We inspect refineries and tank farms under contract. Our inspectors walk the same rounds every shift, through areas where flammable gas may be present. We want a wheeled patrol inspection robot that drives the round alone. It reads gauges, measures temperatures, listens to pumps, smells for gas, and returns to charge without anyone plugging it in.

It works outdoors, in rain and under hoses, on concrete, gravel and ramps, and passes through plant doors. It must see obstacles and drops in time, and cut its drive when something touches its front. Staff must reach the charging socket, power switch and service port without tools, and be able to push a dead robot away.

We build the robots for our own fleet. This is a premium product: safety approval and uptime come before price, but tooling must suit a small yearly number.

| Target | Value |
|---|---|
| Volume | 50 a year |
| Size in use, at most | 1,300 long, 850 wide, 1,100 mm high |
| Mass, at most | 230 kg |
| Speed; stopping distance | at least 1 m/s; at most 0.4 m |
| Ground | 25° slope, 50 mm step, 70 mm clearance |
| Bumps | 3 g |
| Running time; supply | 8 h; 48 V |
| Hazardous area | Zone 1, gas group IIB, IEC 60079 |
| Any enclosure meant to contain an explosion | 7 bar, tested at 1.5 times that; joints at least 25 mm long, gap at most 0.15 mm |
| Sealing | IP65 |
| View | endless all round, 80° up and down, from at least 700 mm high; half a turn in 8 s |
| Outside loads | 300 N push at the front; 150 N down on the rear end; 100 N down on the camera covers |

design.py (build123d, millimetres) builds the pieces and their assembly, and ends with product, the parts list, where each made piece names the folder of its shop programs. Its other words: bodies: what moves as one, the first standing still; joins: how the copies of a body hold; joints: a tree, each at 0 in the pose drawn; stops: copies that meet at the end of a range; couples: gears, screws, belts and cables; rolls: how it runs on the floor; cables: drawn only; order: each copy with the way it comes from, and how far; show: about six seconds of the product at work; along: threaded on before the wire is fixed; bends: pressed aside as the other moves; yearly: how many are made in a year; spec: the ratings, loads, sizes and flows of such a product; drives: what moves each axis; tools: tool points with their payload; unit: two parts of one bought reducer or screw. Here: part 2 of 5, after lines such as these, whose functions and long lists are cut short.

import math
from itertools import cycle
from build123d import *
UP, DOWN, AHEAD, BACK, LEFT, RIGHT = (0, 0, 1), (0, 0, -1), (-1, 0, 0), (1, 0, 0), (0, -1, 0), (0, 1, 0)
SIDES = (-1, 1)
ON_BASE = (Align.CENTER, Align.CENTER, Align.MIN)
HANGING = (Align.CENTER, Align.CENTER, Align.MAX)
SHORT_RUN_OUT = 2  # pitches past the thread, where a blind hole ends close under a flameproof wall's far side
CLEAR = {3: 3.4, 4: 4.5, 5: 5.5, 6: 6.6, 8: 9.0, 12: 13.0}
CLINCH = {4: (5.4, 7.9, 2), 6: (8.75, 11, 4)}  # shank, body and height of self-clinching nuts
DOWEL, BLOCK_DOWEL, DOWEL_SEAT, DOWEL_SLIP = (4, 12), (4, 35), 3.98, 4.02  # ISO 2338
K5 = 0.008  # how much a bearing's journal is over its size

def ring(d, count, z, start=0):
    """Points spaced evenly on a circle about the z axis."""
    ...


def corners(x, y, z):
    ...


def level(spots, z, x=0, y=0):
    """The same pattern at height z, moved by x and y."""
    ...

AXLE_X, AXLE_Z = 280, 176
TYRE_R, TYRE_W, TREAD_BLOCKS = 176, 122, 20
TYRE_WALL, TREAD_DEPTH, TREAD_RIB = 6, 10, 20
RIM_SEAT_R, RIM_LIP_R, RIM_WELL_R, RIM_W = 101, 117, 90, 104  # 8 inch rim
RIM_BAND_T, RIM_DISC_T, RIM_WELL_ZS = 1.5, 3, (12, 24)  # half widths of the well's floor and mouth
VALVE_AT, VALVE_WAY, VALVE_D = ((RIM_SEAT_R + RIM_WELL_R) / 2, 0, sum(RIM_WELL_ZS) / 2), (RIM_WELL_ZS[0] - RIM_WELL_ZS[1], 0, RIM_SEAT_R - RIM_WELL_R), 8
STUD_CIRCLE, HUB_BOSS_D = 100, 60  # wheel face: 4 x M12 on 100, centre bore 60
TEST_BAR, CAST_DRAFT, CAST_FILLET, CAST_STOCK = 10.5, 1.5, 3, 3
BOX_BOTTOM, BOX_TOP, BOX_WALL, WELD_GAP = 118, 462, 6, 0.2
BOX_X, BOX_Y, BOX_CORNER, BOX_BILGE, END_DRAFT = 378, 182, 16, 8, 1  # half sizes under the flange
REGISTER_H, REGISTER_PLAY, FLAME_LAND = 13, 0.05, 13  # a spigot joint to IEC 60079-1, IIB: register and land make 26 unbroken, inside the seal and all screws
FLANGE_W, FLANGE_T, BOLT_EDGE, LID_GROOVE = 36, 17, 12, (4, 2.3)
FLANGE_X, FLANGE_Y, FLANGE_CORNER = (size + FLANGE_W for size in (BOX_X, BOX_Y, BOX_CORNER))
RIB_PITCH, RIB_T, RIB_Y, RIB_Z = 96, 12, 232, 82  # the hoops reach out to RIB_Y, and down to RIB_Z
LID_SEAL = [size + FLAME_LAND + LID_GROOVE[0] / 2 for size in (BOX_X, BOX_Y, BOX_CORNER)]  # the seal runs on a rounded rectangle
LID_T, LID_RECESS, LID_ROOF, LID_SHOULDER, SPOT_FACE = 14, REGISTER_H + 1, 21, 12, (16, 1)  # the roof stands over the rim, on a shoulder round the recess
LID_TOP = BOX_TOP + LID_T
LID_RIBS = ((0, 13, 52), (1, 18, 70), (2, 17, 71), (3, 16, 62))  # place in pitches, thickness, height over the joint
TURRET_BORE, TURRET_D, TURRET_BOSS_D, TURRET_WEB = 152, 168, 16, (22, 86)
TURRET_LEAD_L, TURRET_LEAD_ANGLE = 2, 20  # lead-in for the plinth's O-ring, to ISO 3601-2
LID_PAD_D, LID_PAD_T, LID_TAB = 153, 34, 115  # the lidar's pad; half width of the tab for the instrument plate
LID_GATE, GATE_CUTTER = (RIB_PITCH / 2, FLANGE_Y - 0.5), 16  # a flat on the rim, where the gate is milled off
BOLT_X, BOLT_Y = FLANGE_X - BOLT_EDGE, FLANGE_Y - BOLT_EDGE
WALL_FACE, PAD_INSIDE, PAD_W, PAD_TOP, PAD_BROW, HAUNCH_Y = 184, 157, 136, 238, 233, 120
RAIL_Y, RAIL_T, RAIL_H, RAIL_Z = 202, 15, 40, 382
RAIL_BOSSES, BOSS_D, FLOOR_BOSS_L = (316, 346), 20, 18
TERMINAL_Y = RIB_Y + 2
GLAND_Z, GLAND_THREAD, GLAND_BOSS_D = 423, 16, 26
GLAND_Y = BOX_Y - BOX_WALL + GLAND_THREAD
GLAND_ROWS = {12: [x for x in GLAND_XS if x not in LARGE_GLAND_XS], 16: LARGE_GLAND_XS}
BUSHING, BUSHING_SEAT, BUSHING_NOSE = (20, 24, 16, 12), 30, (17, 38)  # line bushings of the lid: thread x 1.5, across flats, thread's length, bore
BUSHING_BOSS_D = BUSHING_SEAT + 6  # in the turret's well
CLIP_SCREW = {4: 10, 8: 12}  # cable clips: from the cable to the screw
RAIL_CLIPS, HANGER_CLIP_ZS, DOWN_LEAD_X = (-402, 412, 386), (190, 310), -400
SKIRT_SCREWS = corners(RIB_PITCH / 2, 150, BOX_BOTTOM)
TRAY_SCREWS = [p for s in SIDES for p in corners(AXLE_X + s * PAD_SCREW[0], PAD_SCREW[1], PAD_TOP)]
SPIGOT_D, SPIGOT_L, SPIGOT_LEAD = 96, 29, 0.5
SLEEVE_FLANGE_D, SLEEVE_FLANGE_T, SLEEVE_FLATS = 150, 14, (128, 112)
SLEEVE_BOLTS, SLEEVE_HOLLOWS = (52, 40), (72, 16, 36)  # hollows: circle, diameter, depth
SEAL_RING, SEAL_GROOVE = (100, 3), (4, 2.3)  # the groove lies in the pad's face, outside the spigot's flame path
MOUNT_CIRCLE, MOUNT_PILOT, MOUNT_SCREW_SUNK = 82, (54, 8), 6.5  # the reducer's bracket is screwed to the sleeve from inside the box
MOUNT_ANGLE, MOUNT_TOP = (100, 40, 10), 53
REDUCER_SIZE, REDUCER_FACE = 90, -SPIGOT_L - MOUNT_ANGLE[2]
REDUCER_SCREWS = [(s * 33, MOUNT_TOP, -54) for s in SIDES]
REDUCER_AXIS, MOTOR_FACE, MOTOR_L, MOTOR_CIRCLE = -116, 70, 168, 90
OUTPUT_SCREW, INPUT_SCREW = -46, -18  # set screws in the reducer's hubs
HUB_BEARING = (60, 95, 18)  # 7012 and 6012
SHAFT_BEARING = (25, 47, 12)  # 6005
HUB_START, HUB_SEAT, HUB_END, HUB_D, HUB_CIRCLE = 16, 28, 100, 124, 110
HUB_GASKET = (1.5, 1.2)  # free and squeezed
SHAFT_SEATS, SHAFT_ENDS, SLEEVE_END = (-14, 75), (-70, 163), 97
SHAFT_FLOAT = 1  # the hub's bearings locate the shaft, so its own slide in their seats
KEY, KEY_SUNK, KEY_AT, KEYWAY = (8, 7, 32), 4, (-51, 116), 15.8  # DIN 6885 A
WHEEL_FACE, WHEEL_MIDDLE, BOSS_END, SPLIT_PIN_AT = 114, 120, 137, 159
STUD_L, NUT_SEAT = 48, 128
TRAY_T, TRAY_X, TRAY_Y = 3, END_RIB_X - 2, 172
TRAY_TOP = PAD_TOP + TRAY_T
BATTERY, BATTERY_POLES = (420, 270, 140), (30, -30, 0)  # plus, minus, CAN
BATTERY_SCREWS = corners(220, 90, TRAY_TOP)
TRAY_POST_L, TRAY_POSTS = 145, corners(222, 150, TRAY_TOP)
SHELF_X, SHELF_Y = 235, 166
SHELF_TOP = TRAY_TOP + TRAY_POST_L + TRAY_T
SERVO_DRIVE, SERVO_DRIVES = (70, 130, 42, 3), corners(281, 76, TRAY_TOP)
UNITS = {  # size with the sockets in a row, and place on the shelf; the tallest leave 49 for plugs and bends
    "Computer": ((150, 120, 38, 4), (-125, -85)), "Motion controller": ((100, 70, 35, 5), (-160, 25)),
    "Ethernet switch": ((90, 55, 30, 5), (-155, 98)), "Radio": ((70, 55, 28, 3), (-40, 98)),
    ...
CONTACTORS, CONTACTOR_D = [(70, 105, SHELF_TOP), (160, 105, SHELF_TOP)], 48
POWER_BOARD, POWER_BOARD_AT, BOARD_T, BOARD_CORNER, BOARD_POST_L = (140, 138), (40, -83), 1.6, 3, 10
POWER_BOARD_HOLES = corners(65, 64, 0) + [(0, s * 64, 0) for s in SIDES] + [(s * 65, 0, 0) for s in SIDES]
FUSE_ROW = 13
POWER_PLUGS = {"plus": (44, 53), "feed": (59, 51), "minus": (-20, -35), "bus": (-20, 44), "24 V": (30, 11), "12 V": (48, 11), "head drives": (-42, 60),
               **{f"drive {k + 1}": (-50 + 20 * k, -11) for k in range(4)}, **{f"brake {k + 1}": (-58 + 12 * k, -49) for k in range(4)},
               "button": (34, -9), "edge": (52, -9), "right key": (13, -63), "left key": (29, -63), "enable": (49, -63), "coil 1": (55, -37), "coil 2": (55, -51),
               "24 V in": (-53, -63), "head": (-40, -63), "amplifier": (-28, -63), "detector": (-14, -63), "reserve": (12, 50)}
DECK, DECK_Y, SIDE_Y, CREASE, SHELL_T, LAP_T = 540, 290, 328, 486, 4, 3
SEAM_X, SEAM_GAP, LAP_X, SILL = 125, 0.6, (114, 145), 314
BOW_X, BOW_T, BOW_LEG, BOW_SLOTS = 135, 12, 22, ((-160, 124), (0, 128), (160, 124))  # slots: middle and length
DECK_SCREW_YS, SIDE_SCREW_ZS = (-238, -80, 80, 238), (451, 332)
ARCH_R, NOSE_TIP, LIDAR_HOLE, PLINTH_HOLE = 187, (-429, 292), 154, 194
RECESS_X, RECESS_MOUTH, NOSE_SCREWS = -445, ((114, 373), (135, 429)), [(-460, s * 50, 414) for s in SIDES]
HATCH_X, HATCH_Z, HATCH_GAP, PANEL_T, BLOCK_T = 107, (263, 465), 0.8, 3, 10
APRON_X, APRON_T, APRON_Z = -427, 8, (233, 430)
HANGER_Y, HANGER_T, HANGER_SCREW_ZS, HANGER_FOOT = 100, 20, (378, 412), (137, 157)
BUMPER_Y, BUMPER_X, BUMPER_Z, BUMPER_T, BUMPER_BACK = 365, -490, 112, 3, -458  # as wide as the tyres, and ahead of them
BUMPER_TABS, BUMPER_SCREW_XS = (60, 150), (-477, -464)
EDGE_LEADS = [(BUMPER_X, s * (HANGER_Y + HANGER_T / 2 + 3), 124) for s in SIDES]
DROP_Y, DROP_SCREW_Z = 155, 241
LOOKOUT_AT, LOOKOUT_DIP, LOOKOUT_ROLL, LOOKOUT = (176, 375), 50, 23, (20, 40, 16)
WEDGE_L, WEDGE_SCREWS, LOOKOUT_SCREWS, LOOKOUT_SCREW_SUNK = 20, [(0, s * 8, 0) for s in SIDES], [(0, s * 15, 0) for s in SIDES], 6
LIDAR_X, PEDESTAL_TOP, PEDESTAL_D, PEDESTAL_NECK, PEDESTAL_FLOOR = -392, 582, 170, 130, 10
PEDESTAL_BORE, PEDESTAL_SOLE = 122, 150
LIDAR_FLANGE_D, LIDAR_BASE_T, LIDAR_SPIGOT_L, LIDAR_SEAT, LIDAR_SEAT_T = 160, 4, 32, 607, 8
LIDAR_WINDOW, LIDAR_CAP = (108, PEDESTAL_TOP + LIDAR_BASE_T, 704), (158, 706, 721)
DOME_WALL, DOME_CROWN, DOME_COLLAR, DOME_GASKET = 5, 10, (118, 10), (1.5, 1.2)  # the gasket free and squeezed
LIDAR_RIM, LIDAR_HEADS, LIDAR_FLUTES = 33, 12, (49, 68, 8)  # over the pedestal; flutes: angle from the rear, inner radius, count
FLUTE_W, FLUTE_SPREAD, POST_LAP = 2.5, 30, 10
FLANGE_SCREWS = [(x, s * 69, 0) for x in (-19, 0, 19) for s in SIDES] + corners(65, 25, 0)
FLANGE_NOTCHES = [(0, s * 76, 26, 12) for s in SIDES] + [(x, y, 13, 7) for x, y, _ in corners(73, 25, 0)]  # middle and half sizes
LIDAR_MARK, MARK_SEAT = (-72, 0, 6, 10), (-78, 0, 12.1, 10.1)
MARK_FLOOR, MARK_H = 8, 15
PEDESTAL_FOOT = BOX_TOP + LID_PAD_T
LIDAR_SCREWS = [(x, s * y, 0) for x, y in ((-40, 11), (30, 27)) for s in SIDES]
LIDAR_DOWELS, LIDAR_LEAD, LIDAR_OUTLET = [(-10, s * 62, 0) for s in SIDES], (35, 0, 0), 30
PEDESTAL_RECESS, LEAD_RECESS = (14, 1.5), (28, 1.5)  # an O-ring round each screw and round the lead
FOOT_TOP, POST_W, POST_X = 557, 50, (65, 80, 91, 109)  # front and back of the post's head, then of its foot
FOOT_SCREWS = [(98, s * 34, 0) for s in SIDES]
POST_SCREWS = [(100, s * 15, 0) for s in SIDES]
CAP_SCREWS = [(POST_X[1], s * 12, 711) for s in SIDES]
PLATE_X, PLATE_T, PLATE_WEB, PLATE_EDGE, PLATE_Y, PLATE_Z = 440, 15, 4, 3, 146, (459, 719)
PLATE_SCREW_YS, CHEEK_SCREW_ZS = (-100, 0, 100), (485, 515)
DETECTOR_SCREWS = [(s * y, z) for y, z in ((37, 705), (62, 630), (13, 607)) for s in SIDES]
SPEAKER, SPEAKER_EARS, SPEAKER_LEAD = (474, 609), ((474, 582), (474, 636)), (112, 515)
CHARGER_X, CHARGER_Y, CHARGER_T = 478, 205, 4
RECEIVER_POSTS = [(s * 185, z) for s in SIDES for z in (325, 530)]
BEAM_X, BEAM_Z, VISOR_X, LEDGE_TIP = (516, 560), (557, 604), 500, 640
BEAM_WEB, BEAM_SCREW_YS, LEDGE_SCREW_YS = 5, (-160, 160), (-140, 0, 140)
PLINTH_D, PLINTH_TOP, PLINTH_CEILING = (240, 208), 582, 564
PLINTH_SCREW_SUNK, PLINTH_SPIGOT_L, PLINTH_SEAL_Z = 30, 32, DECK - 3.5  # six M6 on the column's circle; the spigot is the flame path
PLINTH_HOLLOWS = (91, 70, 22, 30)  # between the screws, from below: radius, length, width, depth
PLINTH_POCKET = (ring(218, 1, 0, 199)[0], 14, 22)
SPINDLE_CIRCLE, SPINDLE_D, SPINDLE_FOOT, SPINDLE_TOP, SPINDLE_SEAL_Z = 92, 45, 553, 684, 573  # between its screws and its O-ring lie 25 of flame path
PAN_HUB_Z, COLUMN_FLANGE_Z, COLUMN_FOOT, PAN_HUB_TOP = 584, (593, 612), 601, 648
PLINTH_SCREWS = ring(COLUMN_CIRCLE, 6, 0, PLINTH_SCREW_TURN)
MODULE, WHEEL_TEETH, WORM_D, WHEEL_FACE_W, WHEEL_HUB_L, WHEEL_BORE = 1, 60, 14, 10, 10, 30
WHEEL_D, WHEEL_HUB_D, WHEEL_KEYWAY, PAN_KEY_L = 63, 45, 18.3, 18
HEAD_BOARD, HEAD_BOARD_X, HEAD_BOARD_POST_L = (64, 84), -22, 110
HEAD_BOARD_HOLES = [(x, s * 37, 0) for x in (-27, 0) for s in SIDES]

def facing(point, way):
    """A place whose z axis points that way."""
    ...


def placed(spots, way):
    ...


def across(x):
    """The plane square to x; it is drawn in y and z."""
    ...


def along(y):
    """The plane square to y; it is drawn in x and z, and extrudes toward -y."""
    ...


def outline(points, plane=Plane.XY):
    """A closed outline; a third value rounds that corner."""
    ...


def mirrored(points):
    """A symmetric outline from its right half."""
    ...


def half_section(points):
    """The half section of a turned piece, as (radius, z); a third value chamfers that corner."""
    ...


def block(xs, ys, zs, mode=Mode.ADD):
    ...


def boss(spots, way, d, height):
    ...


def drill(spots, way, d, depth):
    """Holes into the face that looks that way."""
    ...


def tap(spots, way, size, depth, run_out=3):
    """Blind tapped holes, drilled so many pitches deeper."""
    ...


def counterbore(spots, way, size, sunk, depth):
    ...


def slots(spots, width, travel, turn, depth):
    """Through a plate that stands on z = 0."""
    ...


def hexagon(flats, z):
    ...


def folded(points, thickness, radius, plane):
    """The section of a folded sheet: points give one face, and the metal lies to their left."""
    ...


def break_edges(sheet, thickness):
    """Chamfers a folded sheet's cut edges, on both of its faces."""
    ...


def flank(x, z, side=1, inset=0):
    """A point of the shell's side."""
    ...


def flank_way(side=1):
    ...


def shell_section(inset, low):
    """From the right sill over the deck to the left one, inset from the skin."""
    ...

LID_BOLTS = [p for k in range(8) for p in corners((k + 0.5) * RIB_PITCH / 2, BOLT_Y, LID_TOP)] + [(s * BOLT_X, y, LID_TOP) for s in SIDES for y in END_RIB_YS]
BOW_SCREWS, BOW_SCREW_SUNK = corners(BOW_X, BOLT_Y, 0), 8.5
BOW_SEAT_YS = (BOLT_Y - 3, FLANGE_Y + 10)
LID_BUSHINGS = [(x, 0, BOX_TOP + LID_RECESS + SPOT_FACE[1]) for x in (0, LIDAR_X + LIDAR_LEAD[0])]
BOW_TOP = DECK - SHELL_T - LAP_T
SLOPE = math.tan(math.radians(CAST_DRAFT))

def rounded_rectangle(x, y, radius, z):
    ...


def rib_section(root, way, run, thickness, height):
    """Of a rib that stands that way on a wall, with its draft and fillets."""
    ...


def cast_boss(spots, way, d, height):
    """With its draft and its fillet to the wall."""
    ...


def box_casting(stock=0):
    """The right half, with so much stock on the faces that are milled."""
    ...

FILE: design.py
def make_box():
    """Its register and the land inside the seal make the flame path; the register stands in the lid, which so ties the walls together."""
    right = lambda spots: [p for p in spots if p[1] > 0]
    axles = [(a * AXLE_X, WALL_FACE, AXLE_Z) for a in SIDES]
    with BuildPart() as box:
        add(box_casting())
        with BuildSketch(Plane.XY.offset(BOX_TOP)):
            for s, mode in ((1, Mode.ADD), (-1, Mode.SUBTRACT)):
                x, y, radius = (v + s * LID_GROOVE[0] / 2 for v in LID_SEAL)
                RectangleRounded(2 * x, 2 * y, radius, mode=mode)
        extrude(amount=-LID_GROOVE[1], mode=Mode.SUBTRACT)
        drill(level(right(LID_BOLTS), BOX_TOP), UP, 8, FLANGE_T)
        drill(axles, RIGHT, SPIGOT_D, WALL_FACE - PAD_INSIDE + CAST_FILLET)
        with Locations(*placed(axles, RIGHT)):
            Cone(SPIGOT_D / 2, SPIGOT_D / 2 + SPIGOT_LEAD, SPIGOT_LEAD, align=HANGING, mode=Mode.SUBTRACT)
        with BuildSketch(along(WALL_FACE)):
            with Locations(*[(x, z) for x, y, z in axles]):
                Circle(SEAL_RING[0] / 2 + SEAL_GROOVE[0])
                Circle(SEAL_RING[0] / 2, mode=Mode.SUBTRACT)
        extrude(amount=SEAL_GROOVE[1], mode=Mode.SUBTRACT)
        tap([(x + u, y, z + v) for x, y, z in axles for u, v, _ in corners(*SLEEVE_BOLTS, 0)], RIGHT, 8, 18, SHORT_RUN_OUT)
        tap([(a * x, RAIL_Y, RAIL_Z) for a in SIDES for x in RAIL_BOSSES], RIGHT, 8, 17, SHORT_RUN_OUT)
        tap([(a * RIB_PITCH, TERMINAL_Y, RAIL_Z) for a in SIDES], RIGHT, 5, 14)
        for size, xs in GLAND_ROWS.items():  # M12 and M16 x 1.5
            drill([(x, GLAND_Y, GLAND_Z) for x in xs], RIGHT, size, GLAND_THREAD)
        tap(right(TRAY_SCREWS), UP, 6, 11)
        tap(right(SKIRT_SCREWS), DOWN, 6, 15)
        mirror(about=Plane.XZ)
    return box.part


def lid_casting(stock=0):
    """From the joint upward, with so much stock on the faces that are milled."""
    skin, crown, tab = LID_T + SPOT_FACE[1], DECK - BOX_TOP + stock, PLATE_X + stock
    with BuildPart() as lid:
        rim = outline([(-FLANGE_X, -FLANGE_Y, FLANGE_CORNER), (FLANGE_X, -FLANGE_Y, FLANGE_CORNER), (FLANGE_X, -LID_TAB, 12), (tab + 1, -LID_TAB), (tab + 1, LID_TAB), (FLANGE_X, LID_TAB, 12),
                       (FLANGE_X, FLANGE_Y, FLANGE_CORNER), (-FLANGE_X, FLANGE_Y, FLANGE_CORNER)], Plane.XY.offset(LID_RECESS))  # in the parting
        for way, height in ((UP, skin - LID_RECESS), (DOWN, LID_RECESS + stock)):
            extrude(rim, height, dir=way, taper=CAST_DRAFT)
        extrude(rounded_rectangle(*(size + LID_SHOULDER for size in (BOX_X, BOX_Y, BOX_CORNER)), skin), LID_ROOF - skin, taper=30)
        for place, thickness, height in LID_RIBS:
            with BuildPart(mode=Mode.PRIVATE) as rib:
                for root, reach in ((skin, FLANGE_Y), (LID_ROOF, BOX_Y + 8)):
                    extrude(rib_section((0, 0, root), UP, RIGHT, thickness + 2 * (LID_ROOF - root) * SLOPE, height), reach, both=True)
                extrude(outline(mirrored([(FLANGE_Y - 2, LID_RECESS), (FLANGE_Y - 4, LID_ROOF + 8, 4), (150, height - 12, 100), (80, height, 100)]), across(0)), thickness, both=True, mode=Mode.INTERSECT)
            add([Pos(x, 0, 0) * rib.part for x in {s * place * RIB_PITCH for s in SIDES}])
        cast_boss([(0, 0, LID_ROOF)], UP, TURRET_D, crown - LID_ROOF)
        cast_boss(level(PLINTH_SCREWS, LID_ROOF), UP, TURRET_BOSS_D, crown - LID_ROOF)
        with BuildSketch(Plane.XY.offset(LID_ROOF)):  # webs from the turret to the ribs beside it
            with PolarLocations(TURRET_D / 2, 2):
                Rectangle(*TURRET_WEB)
        extrude(amount=LID_RIBS[1][2] - LID_ROOF, taper=CAST_DRAFT)
        well = TURRET_BORE / 2 - 2
        revolve(outline([(0, LID_ROOF), (well - (crown - LID_ROOF) * SLOPE, LID_ROOF, CAST_FILLET), (well, crown), (0, crown)], Plane.XZ), Axis.Z, mode=Mode.SUBTRACT)
        cast_boss([(0, 0, LID_ROOF)], UP, BUSHING_BOSS_D, LID_PAD_T - LID_ROOF)
        with BuildSketch(Plane(origin=(LIDAR_X, 0, LID_RECESS))):
            Circle(LID_PAD_D / 2)
        extrude(amount=LID_PAD_T + stock - LID_RECESS, taper=CAST_DRAFT)
        grow = REGISTER_PLAY - stock
        extrude(rounded_rectangle(BOX_X + grow, BOX_Y + grow, BOX_CORNER + grow, -stock), LID_RECESS + stock, taper=CAST_DRAFT if stock else 0, mode=Mode.SUBTRACT)
    return lid.part


def make_lid():
    """No screw hole opens into the box."""
    skin, crown = LID_T + SPOT_FACE[1], DECK - BOX_TOP
    with BuildPart() as lid:
        add(lid_casting())
        split(bisect_by=across(PLATE_X), keep=Keep.BOTTOM)
        drill(level(LID_BOLTS, LID_PAD_T), UP, SPOT_FACE[0], LID_PAD_T - LID_T)
        drill(level(LID_BOLTS, LID_T), UP, CLEAR[8], LID_T)
        with BuildSketch(Plane.XY.offset(LID_T)):  # seats of the bows
            with Locations(*corners(BOW_X, sum(BOW_SEAT_YS) / 2, 0)):
                SlotCenterToCenter(BOW_SEAT_YS[1] - BOW_SEAT_YS[0], SPOT_FACE[0], rotation=90)
        extrude(amount=SPOT_FACE[1], mode=Mode.SUBTRACT)
        slots(level([LID_GATE], 0, y=GATE_CUTTER / 2), GATE_CUTTER, RIB_PITCH, 0, skin)
        counterbore(BOW_SCREWS, DOWN, 6, BOW_SCREW_SUNK, LID_T)
        drill([(0, 0, crown)], UP, TURRET_BORE, PLINTH_SPIGOT_L + 2)
        with Locations((0, 0, crown)):  # both edges of the lead-in are dressed round by hand
            Cone(TURRET_BORE / 2, TURRET_BORE / 2 + TURRET_LEAD_L * math.tan(math.radians(TURRET_LEAD_ANGLE)), TURRET_LEAD_L, align=HANGING, mode=Mode.SUBTRACT)
        tap(level(PLINTH_SCREWS, crown), UP, 6, 15)
        tap(level(LIDAR_SCREWS, LID_PAD_T, LIDAR_X), UP, 6, 11.5)
        drill(level(LIDAR_DOWELS, LID_PAD_T, LIDAR_X), UP, DOWEL_SEAT, DOWEL[1] / 2 + 1)
        drill(level(LID_BUSHINGS, LID_RECESS), DOWN, BUSHING_SEAT, SPOT_FACE[1])
        drill(level(LID_BUSHINGS, LID_RECESS), DOWN, BUSHING[0], LID_PAD_T)  # M20 x 1.5
        tap([(PLATE_X, y, LID_T / 2) for y in PLATE_SCREW_YS], BACK, 6, 12)
    return lid.part


def make_bow():
    inset = SHELL_T + LAP_T
    skin = shell_section(inset, SILL + 4)[:3]
    leg = SIDE_Y - inset - BOW_LEG
    with BuildPart() as bow:
        extrude(outline(mirrored([(172, 505, 10), (BOLT_Y - 8, LID_TOP + 10, 4), (BOLT_Y - 8, LID_TOP), (FLANGE_Y + 4, LID_TOP), (248, 505, 8), (272, 505, 8), (leg, 466, 12), (leg, SILL + 4, 3),
                                  *((*p, 3) for p in skin)])), BOW_T / 2, both=True)
        with BuildSketch():
            for y, length in BOW_SLOTS:
                with Locations((y, BOW_TOP - 14)):
                    SlotOverall(length, 13)
        extrude(amount=BOW_T, both=True, mode=Mode.SUBTRACT)
        tap([(y, BOW_TOP, 0) for y in DECK_SCREW_YS], RIGHT, 6, 15)
        for s in SIDES:
            tap([(p.Y, p.Z, 0) for p in (flank(0, z, s, inset) for z in SIDE_SCREW_ZS)], (flank_way(s).Y, flank_way(s).Z, 0), 6, 15)
        tap([(s * BOLT_Y, LID_TOP, 0) for s in SIDES], LEFT, 6, 13)
    return bow.part


FRONT_RAIL, REAR_RAIL = (APRON_X + APRON_T, 12 - RAIL_BOSSES[0]), (CHARGER_X, RAIL_BOSSES[0] - 12)  # outer and inner end
RAIL_END_SCREWS = [(s * (RAIL_Y + RAIL_T / 2), RAIL_Z + a * 10) for s in SIDES for a in SIDES]
RAIL_CLIP_SCREWS = (RAIL_CLIPS[0] + CLIP_SCREW[8], RAIL_CLIPS[1] + CLIP_SCREW[8], RAIL_CLIPS[2] - CLIP_SCREW[4])


def rail(ends):
    a = math.copysign(1, ends[0])
    with BuildPart() as part:
        block(ends, (-RAIL_T / 2, RAIL_T / 2), (-RAIL_H / 2, RAIL_H / 2))
        drill([(a * x, RAIL_T / 2, 0) for x in RAIL_BOSSES], RIGHT, CLEAR[8], RAIL_T)
        tap([(x, 0, RAIL_H / 2) for x in RAIL_CLIP_SCREWS if a * x > 0], UP, 4, 9)
        tap([(ends[0], 0, z - RAIL_Z) for y, z in RAIL_END_SCREWS[:2]], (a, 0, 0), 6, 17)
    return part.part


def make_front_rail():
    return rail(FRONT_RAIL)


def make_rear_rail():
    return rail(REAR_RAIL)


def make_apron():
    low, high = APRON_Z
    with BuildPart() as apron:
        with BuildSketch():
            add(outline(mirrored([(DROP_Y - 22, low), (DROP_Y - 22, 216, 2), (DROP_Y - 8, 216, 2), (DROP_Y - 8, low), (DROP_Y + 6, low), (DROP_Y + 6, 216, 2), (DROP_Y + 20, 216, 2),
                                  (DROP_Y + 20, low), (188, low, 4), (238, 293, 6), (238, high - 20, 6), (120, high, 20)])))
            eye = [(125, 250, 25), (196, 250, 28), (222, 300, 20), (222, 350, 12), (94, 350, 12), (94, 285, 30)]
            for s in SIDES:  # towing eyes
                add(outline([(s * y, z, r) for y, z, r in eye]), mode=Mode.SUBTRACT)
            add(outline(mirrored([(62, 303, 8), (82, 345, 8)])), mode=Mode.SUBTRACT)
        extrude(amount=APRON_T)
        drill(level(RAIL_END_SCREWS + [(s * HANGER_Y, z) for s in SIDES for z in HANGER_SCREW_ZS], APRON_T), UP, CLEAR[6], APRON_T)
        drill([(y, z, APRON_T) for x, y, z in NOSE_SCREWS] + [(s * DROP_Y + a * 20, DROP_SCREW_Z, APRON_T) for s in SIDES for a in SIDES], UP, 4, APRON_T)
        drill([(at.position.Y, at.position.Z, APRON_T) for at in each(WEDGES, WEDGE_SCREWS)], UP, CLEAR[4], APRON_T)
    return apron.part


WEDGE_FACE = Pos(0, 0, WEDGE_L) * Rot(0, LOOKOUT_DIP, 0)


def make_sensor_wedge():
    """Along z from the apron; its mitred end aims a look-ahead sensor."""
    with BuildPart() as wedge:
        Box(*LOOKOUT[:2], 2 * WEDGE_L, align=ON_BASE)
        split(bisect_by=Plane(WEDGE_FACE), keep=Keep.BOTTOM)
        tap(WEDGE_SCREWS, DOWN, 4, 10)
        tap([at.position for at in each([WEDGE_FACE], LOOKOUT_SCREWS)], Plane(WEDGE_FACE).z_dir, 3, 7.5)
    return wedge.part


def make_hanger():
    front, toe, (sole, instep) = APRON_X + APRON_T, BUMPER_X + BUMPER_T, HANGER_FOOT
    with BuildPart() as hanger:
        extrude(outline([(toe, sole), (front + 22, sole, 8), (front + 22, 424, 3), (front, 424), (front, instep, 6), (toe, instep, 4)]), HANGER_T / 2, both=True)
        tap([(front, z, 0) for z in HANGER_SCREW_ZS], AHEAD, 6, 14)
        tap([(x, instep, 0) for x in BUMPER_SCREW_XS], RIGHT, 6, 15)
        drill([(DOWN_LEAD_X - CLIP_SCREW[4], z, HANGER_T / 2) for z in HANGER_CLIP_ZS], UP, 4, HANGER_T)
    return hanger.part


BUMPER_SCREWS = [(x, s * HANGER_Y, HANGER_FOOT[1] + BUMPER_T) for s in SIDES for x in BUMPER_SCREW_XS]

def make_bumper(brushed=True):
    """A channel behind the safety edge; two tabs lie on the hangers' feet."""
    top, (inner, outer) = HANGER_FOOT[1] + BUMPER_T, BUMPER_TABS
    rim = top - 2 * BUMPER_T - 1
    with BuildPart() as bumper:
        extrude(folded([(BUMPER_BACK, top), (BUMPER_X, top), (BUMPER_X, BUMPER_Z), (BUMPER_BACK, BUMPER_Z)], BUMPER_T, BUMPER_T, along(BUMPER_Y)), 2 * BUMPER_Y, dir=LEFT)
        extrude(outline(mirrored([(BUMPER_Y, BUMPER_Z), (BUMPER_Y, rim, 8), (outer, rim), (outer, top), (inner, top), (inner, rim)]), across(BUMPER_X)), BUMPER_BACK - BUMPER_X, dir=BACK, mode=Mode.INTERSECT)
        for s in SIDES:  # its ends taper
            extrude(outline([(BUMPER_X + 9, s * BUMPER_Y), (BUMPER_BACK, s * BUMPER_Y), (BUMPER_BACK, s * (BUMPER_Y - 40))], Plane.XY.offset(BUMPER_Z)), BUMPER_T, dir=UP, mode=Mode.SUBTRACT)
        if brushed:
            break_edges(bumper.part, BUMPER_T)
        drill(BUMPER_SCREWS, UP, CLEAR[6], BUMPER_T)
        drill(EDGE_LEADS, AHEAD, 5, BUMPER_T)
    return bumper.part


def unit_screws(size, at, z):
    """The two screws in the ears of an electronic unit."""
    return [(at[0] + s * (size[0] / 2 + 6), at[1], z) for s in SIDES]


SERVO_DRIVE_SCREWS = [p for at in SERVO_DRIVES for p in unit_screws(SERVO_DRIVE, at, TRAY_TOP)]
SHELF_SCREWS = [p for size, at in [*UNITS.values(), *(((CONTACTOR_D,), c) for c in CONTACTORS)] for p in unit_screws(size, at, SHELF_TOP)]


def make_battery_tray():
    wall, reach = BATTERY[1] / 2 + 9, 195
    with BuildPart() as tray:
        extrude(folded([(-wall, 30), (-wall, 0), (wall, 0), (wall, 30)], TRAY_T, 4, across(-reach)), 2 * reach, dir=BACK)
        for s in SIDES:
            extrude(outline([(s * reach, -wall + 12), (s * (reach + 8), -wall + 12), (s * (reach + 8), -TRAY_Y, 4), (s * TRAY_X, -TRAY_Y, 20), (s * TRAY_X, TRAY_Y, 20),
                             (s * (reach + 8), TRAY_Y, 4), (s * (reach + 8), wall - 12), (s * reach, wall - 12)]), TRAY_T, dir=UP)
        with BuildSketch():
            with GridLocations(130, 120, 3, 2):
                RectangleRounded(100, 84, 12)
        extrude(amount=TRAY_T, mode=Mode.SUBTRACT)
        drill(level(TRAY_SCREWS, TRAY_T), UP, CLEAR[6], TRAY_T)
        drill(level(BATTERY_SCREWS + TRAY_POSTS, TRAY_T), UP, CLINCH[6][0], TRAY_T)
        drill(level(SERVO_DRIVE_SCREWS, TRAY_T), UP, CLINCH[4][0], TRAY_T)
    return tray.part


def make_shelf():
    with BuildPart() as shelf:
        extrude(folded([(-SHELF_Y, 22), (-SHELF_Y, 0), (SHELF_Y, 0), (SHELF_Y, 22)], TRAY_T, 4, across(-SHELF_X)), 2 * SHELF_X, dir=BACK)
        with BuildSketch():  # windows under the board and the larger units
            for (x, y, *_), at in [(POWER_BOARD, POWER_BOARD_AT), *(unit for unit in UNITS.values() if unit[0][1] >= 50)]:
                with Locations(at):
                    RectangleRounded(x - 24, y - 24, 8)
        extrude(amount=TRAY_T, mode=Mode.SUBTRACT)
        drill(level(TRAY_POSTS, TRAY_T), UP, CLEAR[6], TRAY_T)
        drill(level(SHELF_SCREWS, TRAY_T), UP, CLINCH[4][0], TRAY_T)
        drill(level(POWER_BOARD_HOLES, TRAY_T, *POWER_BOARD_AT), UP, 3, TRAY_T)
    return shelf.part


def circuit_board(size, holes, pegs=()):
    with BuildPart() as board:
        extrude(rounded_rectangle(size[0] / 2, size[1] / 2, BOARD_CORNER, 0), BOARD_T)
        for spots, d in filter(lambda row: row[0], ((holes, 3.2), (pegs, 2.4))):
            drill(level(spots, BOARD_T), UP, d, BOARD_T)
    return board.part


def make_distribution_board():
    fuse_pegs = [(at[0], FUSE_ROW) for name, at in POWER_PLUGS.items() if name.startswith("drive")]
    return circuit_board(POWER_BOARD, POWER_BOARD_HOLES, fuse_pegs)


def make_head_board():
    return circuit_board(HEAD_BOARD, HEAD_BOARD_HOLES)


# ---------------------------------------------------------------- rear instruments and charger

def make_instrument_plate():
    low, high = PLATE_Z
    with BuildPart() as plate:
        extrude(outline(mirrored([(PLATE_Y, low, 5), (PLATE_Y, 647, 8), (PLATE_Y - 22, high, 24)])), PLATE_T)
        fillet(plate.faces().sort_by(Axis.Z)[0].edges(), PLATE_EDGE)
        for s in SIDES:  # pockets in the back
            extrude(outline([(s * 80, 535, 9), (s * 136, 535, 9), (s * 136, 645, 9), (s * 122, 680, 9), (s * 80, 680, 9)], Plane.XY.offset(PLATE_WEB)), PLATE_T, dir=UP, mode=Mode.SUBTRACT)
            tap([(s * PLATE_Y, z, PLATE_T / 2) for z in CHEEK_SCREW_ZS], (s, 0, 0), 4, 9)
        for half, *zs in ((70, 495, 590), (50, 620, 693)):
            extrude(outline(mirrored([(half, z, 9) for z in zs]), Plane.XY.offset(PLATE_WEB)), PLATE_T, dir=UP, mode=Mode.SUBTRACT)
        drill([(y, BOX_TOP + LID_T / 2, PLATE_T) for y in PLATE_SCREW_YS], UP, CLEAR[6], PLATE_T)
        drill(level(DETECTOR_SCREWS, PLATE_T), UP, CLEAR[5], PLATE_T)
        tap([(s * (SPEAKER_LEAD[0] + CLIP_SCREW[4]), SPEAKER_LEAD[1], PLATE_T) for s in SIDES], UP, 4, 9)
        drill([(s * 97, z, PLATE_T) for s in SIDES for z in (601, 691)], UP, 3, PLATE_T)
    return plate.part


def make_cheek():
    x, z = SPEAKER
    with BuildPart() as cheek:
        extrude(outline([(PLATE_X, 474, 2), (CHARGER_X - 1, 474, 2), (CHARGER_X - 1, 573, 2), (VISOR_X - 1, 573, 2), (VISOR_X - 1, 646, 22), (PLATE_X, 646, 2)]), PANEL_T)
        drill([(x, z, PANEL_T)], UP, 12, PANEL_T)
        drill(level(ring(23, 6, 0) + ring(41, 10, 0), PANEL_T, x, z), UP, 3.2, PANEL_T)
        drill([(PLATE_X + 6 + 8 * k + 4 * (row % 2), 569 - 6.5 * row, PANEL_T) for row in range(8) for k in range(4 - row % 2)], UP, 3.2, PANEL_T)
        drill([(PLATE_X + PLATE_T / 2, z, PANEL_T) for z in CHEEK_SCREW_ZS], UP, CLEAR[4], PANEL_T)
        drill(level(SPEAKER_EARS, PANEL_T), UP, 3, PANEL_T)
    return cheek.part


def make_charger_plate(brushed=True):
    top = BEAM_Z[0]
    with BuildPart() as plate:
        extrude(folded([(BEAM_X[1] - 4, top), (CHARGER_X, top), (CHARGER_X, 305)], CHARGER_T, 5, along(230)), 460, dir=LEFT)
        extrude(outline(mirrored([(CHARGER_Y, 305, 6), (CHARGER_Y, 345), (220, 360), (220, 404), (CHARGER_Y, 419), (CHARGER_Y, top + 5)]), across(CHARGER_X)), 100, dir=BACK, mode=Mode.INTERSECT)
        extrude(outline(mirrored([(120, 335, 20), (120, 505, 20)]), across(CHARGER_X)), CHARGER_T, dir=BACK, mode=Mode.SUBTRACT)
        if brushed:
            break_edges(plate.part, CHARGER_T)
        drill([(CHARGER_X, y, z) for y, z in RAIL_END_SCREWS], AHEAD, CLEAR[6], CHARGER_T)
        drill([(CHARGER_X, y, z) for y, z in RECEIVER_POSTS], AHEAD, CLINCH[6][0], CHARGER_T)
        drill([(sum(BEAM_X) / 2, y, top) for y in BEAM_SCREW_YS], UP, CLEAR[5], CHARGER_T)
    return plate.part


def make_guard_beam():
    depth, height = BEAM_X[1] - BEAM_X[0], BEAM_Z[1] - BEAM_Z[0]
    with BuildPart() as beam:
        Box(2 * CHARGER_Y, height, depth, align=HANGING)
        extrude(outline(mirrored([(CHARGER_Y - 4, -height / 2 + 7, 9), (CHARGER_Y - 4, height / 2 - 4, 9)])), depth - BEAM_WEB, dir=DOWN, mode=Mode.SUBTRACT)
        drill([(y, 0, 0) for y in LEDGE_SCREW_YS], UP, CLEAR[4], depth)
        drill([(y, -height / 2, -depth / 2) for y in BEAM_SCREW_YS], LEFT, 5, 7)
    return beam.part


def make_visor():
    low, high = BEAM_Z
    with BuildPart() as visor:
        extrude(folded([(CHARGER_Y, low), (CHARGER_Y, high), (-CHARGER_Y, high), (-CHARGER_Y, low)], 2, 2, Plane.XY), BEAM_X[0] - VISOR_X, dir=UP)
    return visor.part


LEDGE_SECTION = [(0, BEAM_Z[0] + 4), (LEDGE_TIP - BEAM_X[1] + 4, BEAM_Z[0] + 8, 14), (LEDGE_TIP - BEAM_X[1] - 2, BEAM_Z[1] - 5, 14), (0, BEAM_Z[1] - 1)]
LEDGE_POCKET = (110, 26, 56)  # between the screws: length, height, depth


def make_ledge():
    """Its polyethylene is filled with carbon, so it holds no charge."""
    with BuildPart() as ledge:
        extrude(outline(LEDGE_SECTION), CHARGER_Y, both=True)
        with BuildSketch(across(0)):
            with Locations(*[(sum(BEAM_Z) / 2 + 1.5, y / 2) for y in LEDGE_SCREW_YS if y]):
                RectangleRounded(*LEDGE_POCKET[:2], 11, rotation=90)
        extrude(amount=LEDGE_POCKET[2], mode=Mode.SUBTRACT)
        drill([(0, sum(BEAM_Z) / 2, y) for y in LEDGE_SCREW_YS], AHEAD, 3.3, 22)
    return ledge.part


# ---------------------------------------------------------------- lidar, about its axis

def make_lidar_pedestal():
    """Its sole and the lid's pad make a flame path to IEC 60079-1: 25 of land lie between each O-ring's recess and the open air."""
    deck, top = DECK - PEDESTAL_FOOT, PEDESTAL_TOP - PEDESTAL_FOOT
    sole, neck, bore = PEDESTAL_SOLE / 2, PEDESTAL_NECK / 2, PEDESTAL_BORE / 2
    with BuildPart() as pedestal:
        revolve(half_section([(0, 0), (sole, 0, 0.5), (sole, PEDESTAL_FLOOR), (neck, PEDESTAL_FLOOR), (neck, deck), (PEDESTAL_D / 2, deck, 0.5), (PEDESTAL_D / 2, top, 1.5),
                              (bore, top, 0.8), (bore, PEDESTAL_FLOOR), (0, PEDESTAL_FLOOR)]), Axis.Z)
        drill(LIDAR_SCREWS, DOWN, CLEAR[6], PEDESTAL_FLOOR)
        drill(LIDAR_SCREWS, DOWN, *PEDESTAL_RECESS)
        drill([LIDAR_LEAD], DOWN, BUSHING[0], PEDESTAL_FLOOR)
        drill([LIDAR_LEAD], DOWN, *LEAD_RECESS)
        drill(LIDAR_DOWELS, DOWN, DOWEL_SLIP, DOWEL[1] / 2)
        tap(level(FLANGE_SCREWS, top), UP, 5, 14)
    return pedestal.part


def notch(x, y, half_x, half_y, z=0):
    return Pos(x, y) * rounded_rectangle(half_x, half_y, 4.5, z)


def make_lidar_base():
    """The dome is cemented round its raised seat. Under the O-ring its spigot is a flame path 25 long."""
    seat, rim, spigot = LIDAR_SEAT - PEDESTAL_TOP, LIDAR_FLANGE_D / 2, PEDESTAL_BORE / 2 - 0.05
    boss_r, ceiling = LIDAR_WINDOW[0] / 2 - DOME_WALL - 0.2, seat - LIDAR_SEAT_T
    groove = [(spigot, -5.5), (spigot - 1.5, -5.5), (spigot - 1.5, -2.5), (spigot, -2.5)]
    with BuildPart() as base:
        revolve(half_section([(0, ceiling), (44, ceiling), (44, -4, 0.5), (56, -4), (56, -LIDAR_SPIGOT_L, 0.5), (spigot, -LIDAR_SPIGOT_L, 0.8), *groove, (spigot, 0),
                              (rim, 0, 0.5), (rim, LIDAR_BASE_T, 0.3), (boss_r, LIDAR_BASE_T), (boss_r, seat, 0.5), (0, seat)]), Axis.Z)
        drill(FLANGE_SCREWS, DOWN, CLEAR[5], LIDAR_BASE_T)
        drill(ring(60, 3, seat, 60), UP, CLEAR[4], LIDAR_SEAT_T)
        drill([(LIDAR_OUTLET, 0, seat)], UP, 14, LIDAR_SEAT_T)
    return base.part


def make_dome_gasket():
    return make_ring(LIDAR_WINDOW[0] + 2, DOME_COLLAR[0], DOME_GASKET[0], -DOME_GASKET[0] / 2)


def make_lidar_flange():
    """It holds the dome down by its collar: 7.9 kN in the water test. It seats on the base, which sets the gasket's squeeze."""
    bore, room, shoulder = LIDAR_WINDOW[0] / 2 + 0.5, DOME_COLLAR[0] / 2 + 0.5, LIDAR_BASE_T + DOME_COLLAR[1] + DOME_GASKET[1]
    with BuildPart() as flange:
        revolve(half_section([(room, LIDAR_BASE_T, 0.5), (LIDAR_FLANGE_D / 2, LIDAR_BASE_T, 0.3), (LIDAR_FLANGE_D / 2, MARK_FLOOR), (58, LIDAR_RIM), (bore, LIDAR_RIM, 0.5),
                              (bore, shoulder, 0.3), (room, shoulder)]), Axis.Z)
        for sketch in [notch(*MARK_SEAT, MARK_FLOOR), *(notch(*place, LIDAR_HEADS) for place in FLANGE_NOTCHES)]:
            extrude(sketch, LIDAR_RIM, mode=Mode.SUBTRACT)
        drill(FLANGE_SCREWS, DOWN, CLEAR[5], LIDAR_HEADS)
        with BuildSketch(Plane.XY.offset(LIDAR_HEADS)):
            for s in SIDES:
                with PolarLocations(LIDAR_FLUTES[1] + 6, LIDAR_FLUTES[2], s * LIDAR_FLUTES[0] - FLUTE_SPREAD / 2, FLUTE_SPREAD, endpoint=True):
                    SlotCenterToCenter(12, FLUTE_W)
        extrude(amount=20, mode=Mode.SUBTRACT)
    return flange.part


def make_lidar_mark():
    """It shows the lidar's heading; it is bonded into the turned flange"""
    with BuildPart() as mark:
        extrude(notch(*LIDAR_MARK), MARK_H)
    return mark.part


def make_lidar_cap():
    d, low, high = LIDAR_CAP
    with BuildPart() as cap:
        revolve(half_section([(0, 0), (d / 2, 0, 0.5), (d / 2, high - low, 0.5), (0, high - low)]), Axis.Z)
        extrude(outline([(POST_X[0], -POST_W / 2 - 5, 4.5), (d, -POST_W / 2 - 5), (d, POST_W / 2 + 5), (POST_X[0], POST_W / 2 + 5, 4.5)]), POST_LAP, mode=Mode.SUBTRACT)
        tap([(POST_X[0], y, z - low) for x, y, z in CAP_SCREWS], BACK, 4, 11)
    return cap.part


def make_lidar_post():
    a, b, c, d = POST_X
    top = LIDAR_CAP[1] + POST_LAP
    with BuildPart() as post:
        extrude(outline([(c, FOOT_TOP), (d, FOOT_TOP), (d, 598), (b, 642, 9), (b, top), (a, top), (a, 638), (c, 595, 9)]), POST_W / 2, both=True)
        tap([(x, FOOT_TOP, y) for x, y, _ in POST_SCREWS], LEFT, 5, 12)
        drill([(x, z, y) for x, y, z in CAP_SCREWS], BACK, CLEAR[4], b - a)
    return post.part


def make_post_foot():
    height = FOOT_TOP - DECK
    with BuildPart() as foot:
        with BuildSketch():
            add(outline([(50, -72), (112, -72, 8), (112, 72, 8), (50, 72)]))
            Circle(PEDESTAL_D / 2 + 0.5, mode=Mode.SUBTRACT)
        extrude(amount=height)
        drill(level(FOOT_SCREWS, height), UP, CLEAR[5], height)
        counterbore(POST_SCREWS, DOWN, 5, 7, height)
    return foot.part


# ---------------------------------------------------------------- wheel drive, along z from the box's wall

OUTER_SEAT = HUB_SEAT + 2 * HUB_BEARING[2]
LOCK_NUT_AT = OUTER_SEAT + HUB_BEARING[2]


def make_axle_sleeve():
    """Only the shaft's bore goes through it into the box: the bracket's holes and the hollows are blind."""
    (inner, outer), pilot, end = SHAFT_SEATS, MOUNT_PILOT[0] / 2 - 0.025, -SPIGOT_L - MOUNT_PILOT[1]
    nut, bore = HUB_BEARING[0] / 2, SHAFT_BEARING[1] / 2
    seat = nut - 0.01  # g6: the hub slides on with its bearings in it
    with BuildPart() as sleeve:
        revolve(half_section([(bore, end, 0.5), (pilot, end, 0.5), (pilot, -SPIGOT_L),
                              (SPIGOT_D / 2 - 0.05, -SPIGOT_L, 1), (SPIGOT_D / 2 - 0.05, 0), (SLEEVE_FLANGE_D / 2, 0), (SLEEVE_FLANGE_D / 2, SLEEVE_FLANGE_T),
                              (35, SLEEVE_FLANGE_T), (35, HUB_SEAT, 1), (seat, HUB_SEAT), (seat, LOCK_NUT_AT - 2), (nut - 1.5, LOCK_NUT_AT - 2), (nut - 1.5, LOCK_NUT_AT + 2),
                              (nut, LOCK_NUT_AT + 2), (nut, SLEEVE_END, 1.3),  # M60 x 2
                              (bore, SLEEVE_END, 0.5), (bore, outer - SHAFT_FLOAT), (bore - 3, outer - SHAFT_FLOAT), (bore - 3, HUB_SEAT), (15.05, HUB_SEAT, 0.5),  # flame path
                              (15.05, inner + SHAFT_FLOAT, 0.5), (bore, inner + SHAFT_FLOAT)]), Axis.Z)
        Box(*SLEEVE_FLATS, 400, mode=Mode.INTERSECT)
        drill(corners(*SLEEVE_BOLTS, SLEEVE_FLANGE_T), UP, CLEAR[8], SLEEVE_FLANGE_T)
        tap(ring(MOUNT_CIRCLE, 4, -SPIGOT_L, 45), DOWN, 6, 14)
        drill([p for s in SIDES for p in ring(SLEEVE_HOLLOWS[0], 4, -SPIGOT_L, s * 15)], DOWN, *SLEEVE_HOLLOWS[1:])
    return sleeve.part


def make_reducer_bracket():
    """It sits on the sleeve's pilot, with y up; the reducer is screwed up against its ledge, which takes the torque."""
    leg, ledge, _ = MOUNT_ANGLE
    half, toe, tip = REDUCER_SIZE / 2, MOUNT_TOP - leg, -SPIGOT_L - ledge
    with BuildPart() as bracket:
        extrude(outline([(toe, -SPIGOT_L), (toe, REDUCER_FACE), (half, REDUCER_FACE), (half, tip), (MOUNT_TOP, tip), (MOUNT_TOP, -SPIGOT_L)], across(0)), half, both=True)
        drill([(0, 0, REDUCER_FACE)], DOWN, MOUNT_PILOT[0], MOUNT_ANGLE[2])
        counterbore(ring(MOUNT_CIRCLE, 4, REDUCER_FACE, 45), DOWN, 6, MOUNT_SCREW_SUNK, MOUNT_ANGLE[2])
        drill(REDUCER_SCREWS, RIGHT, CLEAR[8], MOUNT_TOP - half)
        drill([(0, MOUNT_TOP, OUTPUT_SCREW)], RIGHT, 7, MOUNT_TOP - half)
    return bracket.part


def make_drive_shaft():
    r, seat = SHAFT_BEARING[0] / 2, (SHAFT_BEARING[0] + K5) / 2
    with BuildPart() as shaft:
        revolve(half_section([(0, SHAFT_ENDS[0]), (seat, SHAFT_ENDS[0], 1), (seat, SHAFT_SEATS[0]), (15, SHAFT_SEATS[0], 0.4), (15, SHAFT_SEATS[1], 0.4), (seat, SHAFT_SEATS[1]),
                              (seat, BOSS_END - 2, 0.8), (8.8, BOSS_END - 2), (8.8, BOSS_END + 2), (10, BOSS_END + 2), (10, SHAFT_ENDS[1], 1), (0, SHAFT_ENDS[1])]), Axis.Z)  # M20 x 1.5
        with BuildSketch(across(r - KEY_SUNK)):
            with Locations(*[(0, z) for z in KEY_AT]):
                SlotOverall(KEY[2], KEY[0], rotation=90)
        extrude(amount=5, mode=Mode.SUBTRACT)
        drill([(10, 0, SPLIT_PIN_AT)], BACK, 4, 20)
    return shaft.part


def make_wheel_hub():
    bore, end = HUB_BEARING[1] / 2 - 0.01, HUB_END - HUB_GASKET[1]  # M7
    with BuildPart() as hub:
        revolve(half_section([(45, HUB_START, 0.8), (53, HUB_START, 1), (53, 70), (HUB_D / 2, 79), (HUB_D / 2, end, 0.5), (bore, end, 0.8), (bore, HUB_SEAT),
                              (43, HUB_SEAT), (43, HUB_START + 8), (45, HUB_START + 8)]), Axis.Z)
        tap(ring(HUB_CIRCLE, 6, end), UP, 6, 14)
    return hub.part


def make_hub_gasket():
    """The flange seats on the outer spacer, which sets the squeeze."""
    with BuildPart() as gasket:
        Cylinder(HUB_D / 2, HUB_GASKET[0])
        Cylinder(HUB_BEARING[1] / 2 + 0.25, HUB_GASKET[0], mode=Mode.SUBTRACT)
        drill(ring(HUB_CIRCLE, 6, HUB_GASKET[0] / 2), UP, CLEAR[6], HUB_GASKET[0])
    return gasket.part


def spacer(bore, d, length):
    with BuildPart() as part:
        revolve(half_section([(bore / 2, 0, 0.4), (d / 2, 0, 0.4), (d / 2, length, 0.4), (bore / 2, length, 0.4)]), Axis.Z)
    return part.part


def make_inner_spacer():
    return spacer(HUB_BEARING[0] + 0.2, 68, HUB_BEARING[2])


def make_outer_spacer():
    return spacer(86, HUB_BEARING[1] - 0.1, HUB_BEARING[2])


def make_seal_sleeve():
    """The lip runs on it; an O-ring seals it to the shaft."""
    bore, length = SHAFT_BEARING[0] / 2 + 0.03, HUB_END - 2 - SHAFT_SEATS[1] - SHAFT_BEARING[2]
    with BuildPart() as sleeve:
        revolve(half_section([(14, 0, 0.3), (16, 0, 0.4), (16, length, 0.4), (bore, length, 0.4), (bore, 2.7), (14, 2.7)]), Axis.Z)
    return sleeve.part


def make_drive_flange():
    r = SHAFT_BEARING[0] / 2 + 0.02
    with BuildPart() as flange:
        revolve(half_section([(r, HUB_END - 2, 0.5), (42.95, HUB_END - 2, 0.5), (42.95, HUB_END), (HUB_D / 2, HUB_END, 0.5), (HUB_D / 2, WHEEL_FACE, 0.5), (HUB_BOSS_D / 2, WHEEL_FACE),
                              (HUB_BOSS_D / 2, BOSS_END, 1), (r, BOSS_END, 0.5)]), Axis.Z)
        block((0, KEYWAY), (-KEY[0] / 2, KEY[0] / 2), (HUB_END - 2, BOSS_END), Mode.SUBTRACT)
        drill(ring(STUD_CIRCLE, 4, WHEEL_FACE, 45), UP, 12, WHEEL_FACE - HUB_END)
        counterbore(ring(HUB_CIRCLE, 6, WHEEL_FACE), UP, 6, 6.5, WHEEL_FACE - HUB_END)
        drill(ring(48, 4, BOSS_END), UP, 3, 5)
    return flange.part


def both_halves(points):
    """A wheel's section from its outer half."""
    return points + [(p[0], -p[1], *p[2:]) for p in reversed(points)]


def make_tyre():
    """Two rows of blocks hang on a middle rib."""
    half, bead, sidewall, floor = TYRE_W / 2, RIM_W / 2, 148, TYRE_R - TREAD_DEPTH
    outside = [(RIM_SEAT_R, bead, 4), (RIM_LIP_R, bead), (RIM_LIP_R + 1, half - 1), (sidewall, half, 6), (sidewall + 2, half - 3), (TYRE_R - 3, bead, 9), (TYRE_R, 18, 100)]
    inside = [(RIM_SEAT_R, bead - TYRE_WALL - 3), (RIM_LIP_R + TYRE_WALL, bead - TYRE_WALL - 1, 6), (RIM_LIP_R + TYRE_WALL + 3, half - TYRE_WALL - 1, 6),
              (sidewall - 3, half - TYRE_WALL - 1, 10), (floor - TYRE_WALL - 2, bead - 10, 10), (floor - TYRE_WALL, 18, 100)]
    with BuildPart() as tyre:
        revolve(outline(both_halves(outside) + both_halves(inside)[::-1], Plane.XZ), Axis.Z)
        for s in SIDES:
            with BuildPart(mode=Mode.PRIVATE) as groove:
                extrude(outline([(TYRE_R + 2, s * TREAD_RIB / 2), (floor, s * (TREAD_RIB / 2 + 4)), (floor - 2, s * 44), (floor - 8, s * half), (TYRE_R + 2, s * half)], Plane.XZ), 8.5, both=True)
            with PolarLocations(0, TREAD_BLOCKS, 2):
                add(groove.part, mode=Mode.SUBTRACT)
    return tyre.part


def make_rim():
    """A rolled band with a drop centre, welded to a disc."""
    disc, (floor, mouth) = WHEEL_FACE - WHEEL_MIDDLE, RIM_WELL_ZS
    face = disc + RIM_DISC_T
    band = both_halves([(RIM_LIP_R, TYRE_W / 2), (RIM_LIP_R, RIM_W / 2), (RIM_SEAT_R, RIM_W / 2), (RIM_SEAT_R, mouth), (RIM_WELL_R, floor)])
    with BuildPart() as rim:
        revolve(folded(band[::-1], RIM_BAND_T, 2.5, Plane.XZ), Axis.Z)
        boss([(0, 0, disc)], UP, 2 * RIM_WELL_R - RIM_BAND_T, RIM_DISC_T)
        with Locations(*ring(STUD_CIRCLE, 4, face, 45)):
            Cone(15, 12.5, NUT_SEAT - WHEEL_FACE - RIM_DISC_T, align=ON_BASE)
        drill([(0, 0, face)], UP, HUB_BOSS_D + 0.2, RIM_DISC_T)
        drill(ring(STUD_CIRCLE, 4, NUT_SEAT - WHEEL_MIDDLE, 45), UP, CLEAR[12], 20)
        drill(ring(152, 4, face), UP, 7, RIM_DISC_T)
        with Locations(facing(VALVE_AT, VALVE_WAY)):
            Cylinder(VALVE_D / 2, 4 * RIM_BAND_T, mode=Mode.SUBTRACT)
    return rim.part


def make_tyre_valve():
    r, seat = VALVE_D / 2, RIM_BAND_T + 0.3
    return make_turned([(0, -3), (r + 2, -3), (r + 2, 0), (r, 0), (r, seat), (r + 1.5, seat), (r - 1, 12), (r, 12), (r, 21, 1), (0, 21)])


def make_castle_nut():
    with BuildPart() as nut:
        extrude(hexagon(30, 0), 16)
        Cylinder(14, 22, align=ON_BASE)
        with Locations((0, 0, 16)):
            for turn in (0, 60, 120):
                Box(40, 4.5, 6, rotation=(0, 0, turn), align=ON_BASE, mode=Mode.SUBTRACT)
        drill([(0, 0, 22)], UP, 20, 22)
    return nut.part


def make_split_pin():
    """Its legs are spread when it is in."""
    with BuildPart() as pin:
        boss([(0, 0, 17)], DOWN, 3.9, 33.5)
        for s in SIDES:
            boss([(0, 0, -15.5)], (0, 2 * s, -1), 2.4, 7)
        with Locations((0, 0, 19.5)):
            Torus(2.6, 1.2, rotation=(90, 0, 0))
    return pin.part


def make_key(length=KEY[2]):
    """Along z, from the floor of its keyway toward x."""
    with BuildPart() as key:
        with BuildSketch(across(0)):
            SlotOverall(length, KEY[0], rotation=90)
        extrude(amount=KEY[1])
    return key.part


REDUCER_FEET = {(0, s, 0): [(x, s * REDUCER_SIZE / 2, z) for x, y, z in REDUCER_SCREWS] for s in SIDES}  # tapped in two sides, so it fits either hand

def make_reducer_case():
    half = REDUCER_SIZE / 2
    with BuildPart() as case:
        extrude(outline([(-half, REDUCER_FACE), (-half, -148), (12 - half, -160), (half, -160), (half, REDUCER_FACE)], along(half)), REDUCER_SIZE, dir=LEFT)
        boss([(0, 0, REDUCER_FACE)], UP, SHAFT_BEARING[1] - 0.1, 6)
        block((half, MOTOR_FACE), (-41, 41), (REDUCER_AXIS - 41, REDUCER_AXIS + 41))
        revolve(outline([(0, -30), (19.05, -30), (19.05, -54.9), (34, -54.9), (34, -118), (0, -118)], Plane.XZ), Axis.Z, mode=Mode.SUBTRACT)
        drill([(MOTOR_FACE, 0, REDUCER_AXIS)], BACK, 70, 4)
        drill([(MOTOR_FACE, 0, REDUCER_AXIS)], BACK, 32.1, MOTOR_FACE - 10)
        for way, spots in REDUCER_FEET.items():
            drill(spots, way, 8, 19)
        drill([(0, half, OUTPUT_SCREW)], RIGHT, 7, REDUCER_SIZE)
        drill([(MOTOR_FACE + INPUT_SCREW, 0, REDUCER_AXIS - 41)], DOWN, 7, 41)
        drill([(MOTOR_FACE, y, REDUCER_AXIS + z) for y, z, _ in ring(MOTOR_CIRCLE, 4, 0, 45)], BACK, 5, 14)
    return case.part


def make_reducer_output():
    r = SHAFT_BEARING[0] / 2 + 0.01
    with BuildPart() as output:
        revolve(outline([(r, -34), (19, -34), (19, -55), (33, -55), (33, -86), (10, -86), (10, -92), (26, -92), (26, -98), (18, -104), (0, -104), (0, -72), (r, -72)], Plane.XZ), Axis.Z)
        block((0, KEYWAY), (-KEY[0] / 2, KEY[0] / 2), (-72, -34), Mode.SUBTRACT)
        drill([(0, 19, OUTPUT_SCREW)], RIGHT, 5, 38)
    return output.part


def make_reducer_input():
    with BuildPart() as pinion:
        revolve(outline([(0, -52), (10.5, -52), (16, -43), (16, -6), (9.5, -6), (9.5, -37), (0, -37)], Plane.XZ), Axis.Z)
        block((0, 12.3), (-3, 3), (-37, -6), Mode.SUBTRACT)
        drill([(-16, 0, INPUT_SCREW)], AHEAD, 5, 16)
    return pinion.part


def make_servo_stator():
    """80 mm frame: pilot 70, four holes on 90."""
    with BuildPart() as stator:
        extrude(rounded_rectangle(40, 40, 4, 0), 10)
        boss([(0, 0, 0)], DOWN, 69.95, 3)
        extrude(outline([(p[0] * a, p[1] * a) for a in SIDES for p in ((40, -22), (40, 22), (26, 26), (22, 40), (-22, 40), (-26, 26))]), MOTOR_L - 28)
        boss([(0, 0, MOTOR_L - 28)], UP, 66, 28)  # encoder
        boss([(40, 0, z) for z in (95, 125)], BACK, 18, 12)  # sockets for power and brake, and for the encoder
        drill(ring(MOTOR_CIRCLE, 4, 10, 45), UP, CLEAR[5], 10)
        drill([(0, 0, -3)], DOWN, 20.1, MOTOR_L - 10)
        drill([(0, 0, 19.9)], DOWN, 45, 70.2)
    return stator.part


def make_servo_rotor():
    with BuildPart() as rotor:
        revolve(outline([(0, -35), (9.5, -35), (9.5, -4), (10, -4), (10, 20), (22, 20), (22, 90), (10, 90), (10, 150), (0, 150)], Plane.XZ), Axis.Z)
        block((0, 12), (-3, 3), (-32, -8))
    return rotor.part


# ---------------------------------------------------------------- pan axis

def from_base(points, base):
    """A half section given by heights over the floor, brought down to the piece's own foot."""
    return half_section([(p[0], p[1] - base, *p[2:]) for p in points])


def make_plinth():
    """Its foot stands clear of the deck."""
    (root, crown), spigot, top = (d / 2 for d in PLINTH_D), TURRET_BORE / 2 - 0.05, PLINTH_TOP - DECK
    groove = [(spigot, PLINTH_SEAL_Z - 1.5), (spigot - 1.5, PLINTH_SEAL_Z - 1.5), (spigot - 1.5, PLINTH_SEAL_Z + 1.5), (spigot, PLINTH_SEAL_Z + 1.5)]
    foot, room, (radius, length, width, depth) = PLINTH_HOLE / 2 - 2, spigot - 5, PLINTH_HOLLOWS
    with BuildPart() as plinth:
        revolve(from_base([(room, DECK - PLINTH_SPIGOT_L, 0.5), (spigot, DECK - PLINTH_SPIGOT_L, 0.8), *groove, (spigot, DECK), (foot, DECK), (foot, DECK + 0.5), (root, DECK + 0.5), (root, DECK + 1.5),
                           (crown, PLINTH_TOP), (SPINDLE_D / 2, PLINTH_TOP, 0.5), (SPINDLE_D / 2, PLINTH_CEILING, 1), (room, PLINTH_CEILING)], DECK), Axis.Z)
        with BuildSketch():
            with PolarLocations(radius, 5, -120, 300):
                SlotOverall(length, width, rotation=90)
        extrude(amount=depth, mode=Mode.SUBTRACT)
        counterbore(level(PLINTH_SCREWS, top), UP, 6, PLINTH_SCREW_SUNK, top)
        tap(ring(SPINDLE_CIRCLE, 4, PLINTH_CEILING - DECK, 45), DOWN, 6, 11, SHORT_RUN_OUT)
        drill(level(PLINTH_POCKET[:1], top), UP, *PLINTH_POCKET[1:])
    return plinth.part


WHEEL_TOP = PAN_HUB_TOP + WHEEL_HUB_L + WHEEL_FACE_W
WHEEL_KEY = Rot(0, 0, -90) * Pos(WHEEL_BORE / 2 - KEY_SUNK, 0, 0)  # in spindle and tilt shaft
PAN_KEY_Z = PAN_HUB_TOP + 0.5 + PAN_KEY_L / 2
